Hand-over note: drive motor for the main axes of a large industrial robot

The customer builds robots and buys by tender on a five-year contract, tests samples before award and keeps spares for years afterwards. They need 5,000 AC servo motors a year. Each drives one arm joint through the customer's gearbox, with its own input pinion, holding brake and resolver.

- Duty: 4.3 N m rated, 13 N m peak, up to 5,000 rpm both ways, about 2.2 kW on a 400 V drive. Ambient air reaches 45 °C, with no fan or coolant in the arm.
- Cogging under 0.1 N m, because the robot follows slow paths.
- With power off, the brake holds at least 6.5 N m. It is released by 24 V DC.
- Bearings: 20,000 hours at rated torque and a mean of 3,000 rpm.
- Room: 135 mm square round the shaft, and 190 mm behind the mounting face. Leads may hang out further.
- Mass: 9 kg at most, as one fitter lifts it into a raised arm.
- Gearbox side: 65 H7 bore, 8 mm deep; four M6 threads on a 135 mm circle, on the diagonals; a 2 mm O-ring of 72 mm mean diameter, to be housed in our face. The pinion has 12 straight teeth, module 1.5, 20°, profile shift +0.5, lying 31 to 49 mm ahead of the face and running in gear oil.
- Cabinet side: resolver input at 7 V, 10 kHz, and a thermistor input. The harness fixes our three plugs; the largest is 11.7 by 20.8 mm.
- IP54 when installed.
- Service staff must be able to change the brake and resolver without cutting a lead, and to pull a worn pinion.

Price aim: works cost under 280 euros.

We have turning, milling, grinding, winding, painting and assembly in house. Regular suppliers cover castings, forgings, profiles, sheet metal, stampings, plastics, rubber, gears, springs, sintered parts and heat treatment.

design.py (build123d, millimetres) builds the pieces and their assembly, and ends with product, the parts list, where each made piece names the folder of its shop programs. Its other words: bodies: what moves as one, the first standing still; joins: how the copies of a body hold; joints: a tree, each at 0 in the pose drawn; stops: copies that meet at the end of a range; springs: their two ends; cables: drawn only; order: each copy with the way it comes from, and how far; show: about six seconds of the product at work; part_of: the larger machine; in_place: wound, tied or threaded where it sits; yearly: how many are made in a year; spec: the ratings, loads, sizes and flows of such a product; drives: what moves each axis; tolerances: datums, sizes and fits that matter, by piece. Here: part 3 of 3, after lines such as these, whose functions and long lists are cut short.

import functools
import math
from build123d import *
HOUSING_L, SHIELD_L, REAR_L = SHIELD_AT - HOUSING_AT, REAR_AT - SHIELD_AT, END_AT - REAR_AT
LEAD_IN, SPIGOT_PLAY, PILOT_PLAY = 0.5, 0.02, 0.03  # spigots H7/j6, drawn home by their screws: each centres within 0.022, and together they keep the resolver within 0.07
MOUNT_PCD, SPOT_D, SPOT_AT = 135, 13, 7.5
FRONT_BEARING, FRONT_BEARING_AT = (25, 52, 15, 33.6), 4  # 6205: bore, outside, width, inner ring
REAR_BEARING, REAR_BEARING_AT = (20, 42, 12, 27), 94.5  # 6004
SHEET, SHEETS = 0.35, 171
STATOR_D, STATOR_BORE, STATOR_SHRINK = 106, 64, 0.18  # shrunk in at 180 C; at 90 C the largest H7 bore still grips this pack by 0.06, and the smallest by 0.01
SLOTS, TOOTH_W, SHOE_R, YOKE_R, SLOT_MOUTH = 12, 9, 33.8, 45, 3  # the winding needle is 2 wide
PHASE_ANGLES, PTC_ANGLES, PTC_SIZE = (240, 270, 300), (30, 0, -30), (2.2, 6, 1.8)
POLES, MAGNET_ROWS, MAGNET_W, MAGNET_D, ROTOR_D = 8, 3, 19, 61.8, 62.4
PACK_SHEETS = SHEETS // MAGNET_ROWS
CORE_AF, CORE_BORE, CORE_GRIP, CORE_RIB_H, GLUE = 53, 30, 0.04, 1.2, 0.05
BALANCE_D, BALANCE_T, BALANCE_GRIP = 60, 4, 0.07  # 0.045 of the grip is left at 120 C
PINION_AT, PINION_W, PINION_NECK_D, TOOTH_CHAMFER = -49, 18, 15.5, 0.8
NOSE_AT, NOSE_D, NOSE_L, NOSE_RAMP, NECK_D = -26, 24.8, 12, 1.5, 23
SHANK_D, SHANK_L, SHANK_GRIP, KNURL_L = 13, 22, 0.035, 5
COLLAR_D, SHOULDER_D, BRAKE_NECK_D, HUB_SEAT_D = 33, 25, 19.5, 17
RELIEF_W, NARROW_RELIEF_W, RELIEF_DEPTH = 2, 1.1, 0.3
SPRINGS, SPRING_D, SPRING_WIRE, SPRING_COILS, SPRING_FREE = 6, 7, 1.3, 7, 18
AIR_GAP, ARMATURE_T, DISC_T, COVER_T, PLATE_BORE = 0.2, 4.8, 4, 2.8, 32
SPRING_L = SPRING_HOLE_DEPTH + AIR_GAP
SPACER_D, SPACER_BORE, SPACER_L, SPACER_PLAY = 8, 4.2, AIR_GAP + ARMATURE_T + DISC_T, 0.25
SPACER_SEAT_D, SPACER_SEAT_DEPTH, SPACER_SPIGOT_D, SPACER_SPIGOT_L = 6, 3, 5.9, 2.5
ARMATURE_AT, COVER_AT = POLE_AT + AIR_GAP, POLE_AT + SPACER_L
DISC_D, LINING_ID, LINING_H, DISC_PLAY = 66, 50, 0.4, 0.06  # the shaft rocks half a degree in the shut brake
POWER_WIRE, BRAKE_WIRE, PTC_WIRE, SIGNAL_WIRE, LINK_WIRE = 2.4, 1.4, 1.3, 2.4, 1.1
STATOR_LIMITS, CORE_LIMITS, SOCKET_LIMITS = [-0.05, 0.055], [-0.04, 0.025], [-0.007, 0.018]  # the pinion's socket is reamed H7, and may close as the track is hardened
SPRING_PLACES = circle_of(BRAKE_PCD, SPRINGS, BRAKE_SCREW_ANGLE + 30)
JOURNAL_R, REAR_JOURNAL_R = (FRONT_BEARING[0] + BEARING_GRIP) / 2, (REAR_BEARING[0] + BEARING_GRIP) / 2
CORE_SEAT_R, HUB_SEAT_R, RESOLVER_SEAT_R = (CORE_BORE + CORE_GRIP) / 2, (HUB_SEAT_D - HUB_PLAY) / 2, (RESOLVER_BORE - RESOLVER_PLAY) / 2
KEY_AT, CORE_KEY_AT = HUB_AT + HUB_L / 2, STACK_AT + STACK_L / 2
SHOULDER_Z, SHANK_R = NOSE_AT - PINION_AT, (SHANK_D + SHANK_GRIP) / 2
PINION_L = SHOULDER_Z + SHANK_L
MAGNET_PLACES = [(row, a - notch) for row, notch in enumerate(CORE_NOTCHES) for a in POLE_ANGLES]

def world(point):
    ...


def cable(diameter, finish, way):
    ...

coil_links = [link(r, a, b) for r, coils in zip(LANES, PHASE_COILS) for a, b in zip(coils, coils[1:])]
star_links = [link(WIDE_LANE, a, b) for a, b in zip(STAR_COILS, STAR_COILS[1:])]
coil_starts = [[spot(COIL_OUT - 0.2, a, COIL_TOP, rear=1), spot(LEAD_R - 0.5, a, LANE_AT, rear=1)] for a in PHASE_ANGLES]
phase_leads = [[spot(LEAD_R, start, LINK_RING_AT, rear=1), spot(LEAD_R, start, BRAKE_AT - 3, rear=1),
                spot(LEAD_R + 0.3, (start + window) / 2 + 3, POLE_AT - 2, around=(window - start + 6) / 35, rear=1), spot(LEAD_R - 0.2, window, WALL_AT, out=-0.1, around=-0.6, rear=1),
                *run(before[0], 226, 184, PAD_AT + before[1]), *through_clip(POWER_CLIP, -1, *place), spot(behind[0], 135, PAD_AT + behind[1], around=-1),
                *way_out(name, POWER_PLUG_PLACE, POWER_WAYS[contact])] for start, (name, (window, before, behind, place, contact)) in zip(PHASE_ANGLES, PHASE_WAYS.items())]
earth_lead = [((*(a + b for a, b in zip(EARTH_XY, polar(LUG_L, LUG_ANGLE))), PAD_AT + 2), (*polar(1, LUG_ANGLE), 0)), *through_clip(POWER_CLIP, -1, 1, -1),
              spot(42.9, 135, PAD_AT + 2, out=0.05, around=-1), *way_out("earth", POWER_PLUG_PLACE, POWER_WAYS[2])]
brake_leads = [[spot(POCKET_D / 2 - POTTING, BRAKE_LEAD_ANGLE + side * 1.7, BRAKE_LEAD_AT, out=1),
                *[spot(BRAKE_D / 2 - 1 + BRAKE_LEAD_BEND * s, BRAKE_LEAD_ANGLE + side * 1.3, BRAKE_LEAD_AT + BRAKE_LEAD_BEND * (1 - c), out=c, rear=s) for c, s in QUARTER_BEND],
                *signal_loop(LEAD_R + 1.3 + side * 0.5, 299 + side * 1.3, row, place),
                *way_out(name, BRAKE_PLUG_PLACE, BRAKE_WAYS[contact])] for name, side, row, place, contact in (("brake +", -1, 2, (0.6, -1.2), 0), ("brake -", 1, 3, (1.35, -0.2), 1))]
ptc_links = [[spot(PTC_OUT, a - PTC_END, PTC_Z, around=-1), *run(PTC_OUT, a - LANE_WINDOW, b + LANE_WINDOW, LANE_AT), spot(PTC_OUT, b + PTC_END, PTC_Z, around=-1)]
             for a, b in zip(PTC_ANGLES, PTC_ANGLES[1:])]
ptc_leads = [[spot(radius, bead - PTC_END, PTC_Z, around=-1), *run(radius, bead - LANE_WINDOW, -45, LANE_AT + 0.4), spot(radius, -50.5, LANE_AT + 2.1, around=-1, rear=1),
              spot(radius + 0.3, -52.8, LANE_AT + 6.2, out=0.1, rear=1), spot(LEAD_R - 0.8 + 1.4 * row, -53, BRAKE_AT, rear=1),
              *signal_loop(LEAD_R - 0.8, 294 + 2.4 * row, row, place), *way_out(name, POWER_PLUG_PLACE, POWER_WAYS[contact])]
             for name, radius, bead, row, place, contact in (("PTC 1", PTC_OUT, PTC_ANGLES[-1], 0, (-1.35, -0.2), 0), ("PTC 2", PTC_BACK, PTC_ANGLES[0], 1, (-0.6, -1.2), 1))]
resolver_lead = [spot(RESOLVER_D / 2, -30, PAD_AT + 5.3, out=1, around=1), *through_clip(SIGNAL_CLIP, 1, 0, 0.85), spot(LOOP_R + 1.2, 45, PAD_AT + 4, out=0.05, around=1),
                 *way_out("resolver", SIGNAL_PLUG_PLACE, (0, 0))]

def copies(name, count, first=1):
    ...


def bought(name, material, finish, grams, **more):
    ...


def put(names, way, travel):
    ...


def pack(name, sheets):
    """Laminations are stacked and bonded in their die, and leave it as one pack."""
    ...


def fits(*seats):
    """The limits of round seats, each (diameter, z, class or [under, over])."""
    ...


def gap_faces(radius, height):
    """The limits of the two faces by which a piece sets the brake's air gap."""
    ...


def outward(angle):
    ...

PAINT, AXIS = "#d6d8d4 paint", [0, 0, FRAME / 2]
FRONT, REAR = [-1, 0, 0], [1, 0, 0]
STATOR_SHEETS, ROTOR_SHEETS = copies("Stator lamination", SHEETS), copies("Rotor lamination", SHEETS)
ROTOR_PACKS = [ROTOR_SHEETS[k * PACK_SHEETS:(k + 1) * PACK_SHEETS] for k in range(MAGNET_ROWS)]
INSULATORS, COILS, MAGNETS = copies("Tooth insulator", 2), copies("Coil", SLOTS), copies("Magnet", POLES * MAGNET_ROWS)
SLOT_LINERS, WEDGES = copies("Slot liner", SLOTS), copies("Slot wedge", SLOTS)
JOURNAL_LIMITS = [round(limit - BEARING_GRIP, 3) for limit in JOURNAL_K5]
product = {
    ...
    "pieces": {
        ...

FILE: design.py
        "Dowel": {"bought": "ISO2338 3x10"}, "Stator pin": {"bought": "ISO2338 3x10"},
        "Housing screw": {"bought": "ISO4762 M5x20", "finish": PAINT},
        "Rear screw": {"bought": "ISO4762 M4x20"},
        "Brake screw": {"bought": "ISO7380 M4x20"},
        "Brake mounting screw": {"bought": "ISO4762 M4x25"},
        "Clamp screw": {"bought": "ISO4762 M3x8"},
        "Lid screw": {"bought": "ISO7380 M4x8"},
        "Earth screw": {"bought": "ISO7380 M4x8"},
        "Earth washer": {"bought": "DIN137 M4"},
        "Earth lug": bought("crimp ring terminal M4, 1 mm2", "copper", "tin", 1),
        "Power clip": bought("rubber-lined P-clip 5 x 9, for M4", "steel", "zinc steel", 2),
        "Signal clip": bought("rubber-lined P-clip 4 x 9, for M4", "steel", "zinc steel", 2),
        "Clip screw": {"bought": "ISO7380 M4x8"},
        "Tail nut": {"bought": "ISO4035 M10x1"},  # a thin nut: it clamps the resolver's rotor with 5 kN, a fifth of its proof load
        "Power plug": bought("keyed pin-and-socket plug, 5.08 pitch, 6 ways, 600 V 13 A", "PA6", "#d2a53c plastic", 5),
        "Brake plug": bought("keyed pin-and-socket plug, 5.08 pitch, 4 ways, 600 V 13 A", "PA6", "#d9b450 plastic", 3.5),
        "Resolver plug": bought("keyed signal plug with panel ears, 3 mm pitch, 6 ways, 5 A", "PA6", "#2e2a24 plastic", 1.5),
    },
    "bodies": {
        "frame": ["Housing-1"],
        "rotor": ["Shaft-1", "Pinion-1", *ROTOR_SHEETS, *MAGNETS, "Magnet band-1", "Front balance ring-1", "Balance ring-1", "Front bearing inner-1", "Rear bearing inner-1",
                  "Shaft ring-1", "Core key-1", "Key-1", "Brake hub-1", "Hub ring-1", "Friction disc-1", "Resolver rotor-1", "Tail nut-1"],
        "armature": ["Armature-1"],
    },
    # The tail nut and all screws but the earth screw are thread-locked, and the stator's pin goes in with sealant; no join says so
    "joins": [
        *[[a, b, "glue"] for stack in (STATOR_SHEETS, *ROTOR_PACKS) for a, b in zip(stack, stack[1:])],  # bonding varnish on the strip
        *[[sheet, "Housing-1", "press"] for sheet in STATOR_SHEETS],  # shrunk into the heated housing
        *[[sheet, "Shaft-1", "press"] for sheet in ROTOR_SHEETS[math.ceil(NARROW_RELIEF_W / SHEET):]],  # the first lie over the grinding relief
        # The wound stator is varnished under vacuum. Liners and magnets stick to every sheet that they touch; one is named
        [INSULATORS[0], STATOR_SHEETS[0], "glue"], [INSULATORS[1], STATOR_SHEETS[-1], "glue"], ["Link ring-1", INSULATORS[1], "glue"],
        *[[liner, STATOR_SHEETS[SHEETS // 2], "glue"] for liner in SLOT_LINERS],
        *[[piece, liner, "glue"] for pieces in (COILS, WEDGES) for piece, liner in zip(pieces, SLOT_LINERS)],
        *[[coil, insulator, "glue"] for coil in COILS for insulator in INSULATORS],
        *[[f"Thermistor-{k + 1}", COILS[round(a * SLOTS / 360)], "glue"] for k, a in enumerate(PTC_ANGLES)],
        *[[magnet, ROTOR_PACKS[row][PACK_SHEETS // 2], "glue"] for magnet, (row, _) in zip(MAGNETS, MAGNET_PLACES)],
        *[["Magnet band-1", magnet, "glue"] for magnet in MAGNETS],
        *[[piece, "Shaft-1", "press"] for piece in ("Pinion-1", "Front balance ring-1", "Balance ring-1", "Front bearing inner-1", "Rear bearing inner-1")],
        ["Bearing liner-1", "Rear shield-1", "press"], ["Front liner-1", "Front flange-1", "press"], ["Front bearing outer-1", "Front liner-1", "press"],
        ["Shaft seal-1", "Front flange-1", "press"],
        ["Dowel-1", "Housing-1", "press"], ["Dowel-2", "Housing-1", "press"], ["Dowel-3", "Rear shield-1", "press"], ["Stator pin-1", "Housing-1", "press"],
        ["Bore ring-1", "Front liner-1", "snap"], ["Shaft ring-1", "Shaft-1", "snap"], ["Hub ring-1", "Shaft-1", "snap"],
        ["Grommet-1", "Lid-1", "snap"], ["Grommet-2", "Lid-1", "snap"],
        ["Brake coil-1", "Brake body-1", "glue"],  # potted
    ],
    "tolerances": {
        "Housing": fits((STATOR_D, HOUSING_L / 2, "H7")),
        "Stator lamination": fits((STATOR_D + STATOR_SHRINK, SHEET / 2, STATOR_LIMITS)),
        "Rotor lamination": fits((CORE_BORE, SHEET / 2, CORE_LIMITS)),
        "Shaft": fits((SHANK_D, NOSE_AT + SHANK_L / 2, SOCKET_LIMITS), (2 * JOURNAL_R, FRONT_BEARING_AT + FRONT_BEARING[2] / 2, JOURNAL_LIMITS),
                      (2 * CORE_SEAT_R, CORE_KEY_AT, "js6"), (2 * REAR_JOURNAL_R, REAR_BEARING_AT + REAR_BEARING[2] / 2, JOURNAL_LIMITS)),
        "Pinion": fits((2 * SHANK_R, PINION_L - SHANK_L / 4, "js6")),
        "Front balance ring": fits((COLLAR_D - BALANCE_GRIP, BALANCE_T / 2, "JS7")),
        "Balance ring": fits((2 * CORE_SEAT_R - BALANCE_GRIP, BALANCE_T / 2, "JS7")),
        "Brake spacer": gap_faces((SPACER_SPIGOT_D + SPACER_D - 2 * LEAD_IN) / 4, SPACER_L),
        "Armature": gap_faces((LINING_ID + DISC_D) / 4, ARMATURE_T),
        "Friction disc": gap_faces((LINING_ID + DISC_D) / 4, DISC_T),
    },
    "joints": [
        {"name": "shaft", "type": "hinge", "on": "frame", "moves": "rotor", "at": AXIS, "axis": REAR},
        {"name": "brake", "type": "slide", "on": "frame", "moves": "armature", "at": world((0, 0, ARMATURE_AT)), "axis": FRONT, "range": [0, AIR_GAP]},
    ],
    "stops": [{"joint": "brake", "at": 0, "between": ["Armature-1", "Friction disc-1"]}, {"joint": "brake", "at": AIR_GAP, "between": ["Armature-1", "Brake body-1"]}],
    "springs": [{"copy": f"Brake spring-{k + 1}", "from": ["frame", world((*xy, ARMATURE_AT - SPRING_L))], "to": ["armature", world((*xy, ARMATURE_AT))]} for k, xy in enumerate(SPRING_PLACES)],
    # Motor: 1.1 N m/A, so 4.3 N m at 3.9 A and 13 N m at 11.8 A; 345 V between lines at 5000 rpm.
    # Brake: 6 springs of 85 N hold 2 x 0.35 x 510 N x 29 mm = 10.4 N m, 2.4 times the rated torque; 8.3 at a friction of 0.28, and 5 at 0.17.
    # The magnet pulls 1150 N, and still 590 N when it is at 120 C, on 21.6 V, across a gap worn to 0.3, where the springs give 500.
    "drives": [{"joint": "shaft", "by": ["Coil-1", "Magnet-1"], "rated": 4.3, "peak": 13, "speed": 30000, "brake": True}],
    # Supply, all fused or current-limited in the robot's cabinet, whose stop circuit cuts the phases and the 24 V, so that the brake closes:
    #   400 V three-phase from the axis drive, 3.9 A, 11.8 A peak: power plug, glass-braided leads U, V, W of 1 mm2, sockets of the link ring, four coils in series each, star point
    #   earth: power plug, green lead, lug under the earth screw of the rear housing; bare joint faces and screws carry it to the rest
    #   24 V DC, 0.95 A from the brake relay: brake plug, two leads, brake coil
    #   2.5 V, 1 mA from the overheating input: power plug, two leads, three thermistors in series
    #   7 V 10 kHz, 50 mA from the measuring board: resolver plug, three twisted pairs in one sleeve (excitation, sine, cosine)
    # All nine leads are held by the two clips, and run on from there in a service loop of a quarter turn, on which the lid lifts and the plugs pass it one by one.
    "cables": [
        *[cable(POWER_WIRE, colour, way) for colour, way in zip(("black plastic", "white plastic", "#7a1620 plastic"), phase_leads)],
        cable(POWER_WIRE, "#5d9a32 plastic", earth_lead),
        *[cable(LINK_WIRE, "copper", way) for way in coil_starts + coil_links + star_links],
        *[cable(BRAKE_WIRE, "white plastic", way) for way in brake_leads],
        *[cable(PTC_WIRE, "white plastic", way) for way in ptc_leads + ptc_links],
        cable(SIGNAL_WIRE, "#d8d4c8 plastic", resolver_lead),
    ],
    # Stator, brake and resolver each come tested, with their own leads and plug. The plugs pass the windows and the lid as these go on;
    # they are listed last, where they come to hang
    "order": [
        pack("stator pack", STATOR_SHEETS), *[pack(f"rotor pack {k + 1}", sheets) for k, sheets in enumerate(ROTOR_PACKS)],
        {"group": "stator", "steps": [
            {"put": ["@stator pack"]}, put(SLOT_LINERS, REAR, 70), put(INSULATORS[0], FRONT, 10), put(INSULATORS[1], REAR, 10), {"put": COILS, "in_place": "wound"},
            put(WEDGES, REAR, 75), put(copies("Thermistor", 3), REAR, 10), put("Link ring-1", REAR, 10)]},
        {"group": "rotor", "steps": [
            {"put": ["Shaft-1"]}, put("Core key-1", outward(0), 10), *[put(f"@rotor pack {k + 1}", REAR, 140) for k in range(MAGNET_ROWS)],
            put("Front balance ring-1", FRONT, 60), put("Balance ring-1", REAR, 80),
            *[put(magnet, outward(a), 10) for magnet, (_, a) in zip(MAGNETS, MAGNET_PLACES)], {"put": ["Magnet band-1"], "in_place": "wound"},
            put("Pinion-1", FRONT, 30), put(["Rear bearing inner-1", "Rear bearing outer-1"], REAR, 75)]},
        {"group": "front end", "steps": [
            {"put": ["Front flange-1"]}, put("Front liner-1", REAR, 25), put(["Front bearing inner-1", "Front bearing outer-1"], REAR, 25), put("Bore ring-1", REAR, 10),
            put("Flange O-ring-1", REAR, 12), put("@rotor", REAR, 80), put("Shaft ring-1", FRONT, 60), put("Shaft seal-1", FRONT, 55)]},
        {"group": "shield", "steps": [
            {"put": ["Rear shield-1"]}, put("Bearing liner-1", FRONT, 20), put("Wave spring-1", FRONT, 20), put("Shield O-ring-1", FRONT, 25), put("Rear O-ring-1", REAR, 8),
            put("Dowel-3", REAR, 12)]},
        # The brake is closed in a press, on a mandrel that centres its disc.
        {"group": "brake", "steps": [
            {"put": ["Brake body-1"]}, put("Brake coil-1", REAR, 15), put(copies("Brake spring", SPRINGS), REAR, 25), put(copies("Brake spacer", 3), REAR, 15),
            put("Armature-1", REAR, 15), put("Friction disc-1", REAR, 10), put("Cover plate-1", REAR, 10), put(copies("Brake screw", 3), REAR, 25)]},
        {"group": "grommet", "steps": [{"put": ["Grommet-1"]}, put("Grommet-2", outward(270), 10)]},
        {"put": ["Housing-1"]}, put("@stator", REAR, 105), put("Stator pin-1", outward(270), 12), put("Dowel-1", FRONT, 12), put("Dowel-2", REAR, 12),
        put("@front end", FRONT, 160), put(copies("Housing screw", 4), FRONT, 35),
        put("@shield", REAR, 75), put(copies("Housing screw", 4, 5), REAR, 35),
        # The hub finds the key, and then the disc as the shaft is turned; nothing but a finger pushes it.
        put("Key-1", outward(0), 10), put("@brake", REAR, 60), put(copies("Brake mounting screw", 3), REAR, 40), put("Brake hub-1", REAR, 45), put("Hub ring-1", REAR, 30),
        put("Rear housing-1", REAR, 40), put(copies("Screw seal", 4), REAR, 30), put(copies("Rear screw", 4), REAR, 50),
        put(["Resolver rotor-1", "Resolver stator-1"], REAR, 30), put("Tail nut-1", REAR, 12),
        put("Resolver clamp-1", REAR, 20), put(copies("Clamp screw", 3), REAR, 25),
        put("Earth lug-1", REAR, 20), put("Earth washer-1", REAR, 20), put("Earth screw-1", REAR, 25),
        put(["Power clip-1", "Signal clip-1"], REAR, 20), put(copies("Clip screw", 2), REAR, 25),
        put("Lid gasket-1", REAR, 8), put(copies("Screw seal", 4, 5), REAR, 8), put("Lid-1", REAR, 10), put("@grommet", REAR, 8), put(copies("Lid screw", 4), REAR, 14),
        put(["Power plug-1", "Brake plug-1", "Resolver plug-1"], REAR, 20),
    ],
    "show": [{"move": {"brake": AIR_GAP}, "seconds": 0.4}, {"move": {"shaft": 720}, "seconds": 2.4}, {"move": {"shaft": 630}, "seconds": 0.7},
             {"move": {"shaft": 0}, "seconds": 2.1}, {"move": {"brake": 0}, "seconds": 0.4}],
    "spec": {"grams": 7700, "volts": 400, "watts": 2200, "ip": 54, "mates": [["Front flange-1", f"PCD {MOUNT_PCD}"]],
             "loads": [{"joint": "shaft", "newton_metres": 13}, {"on": "Pinion-1", "newtons": 1540, "way": [0, 0, -1], "at": world((0, 0, PINION_AT + PINION_W / 2))}]},
}
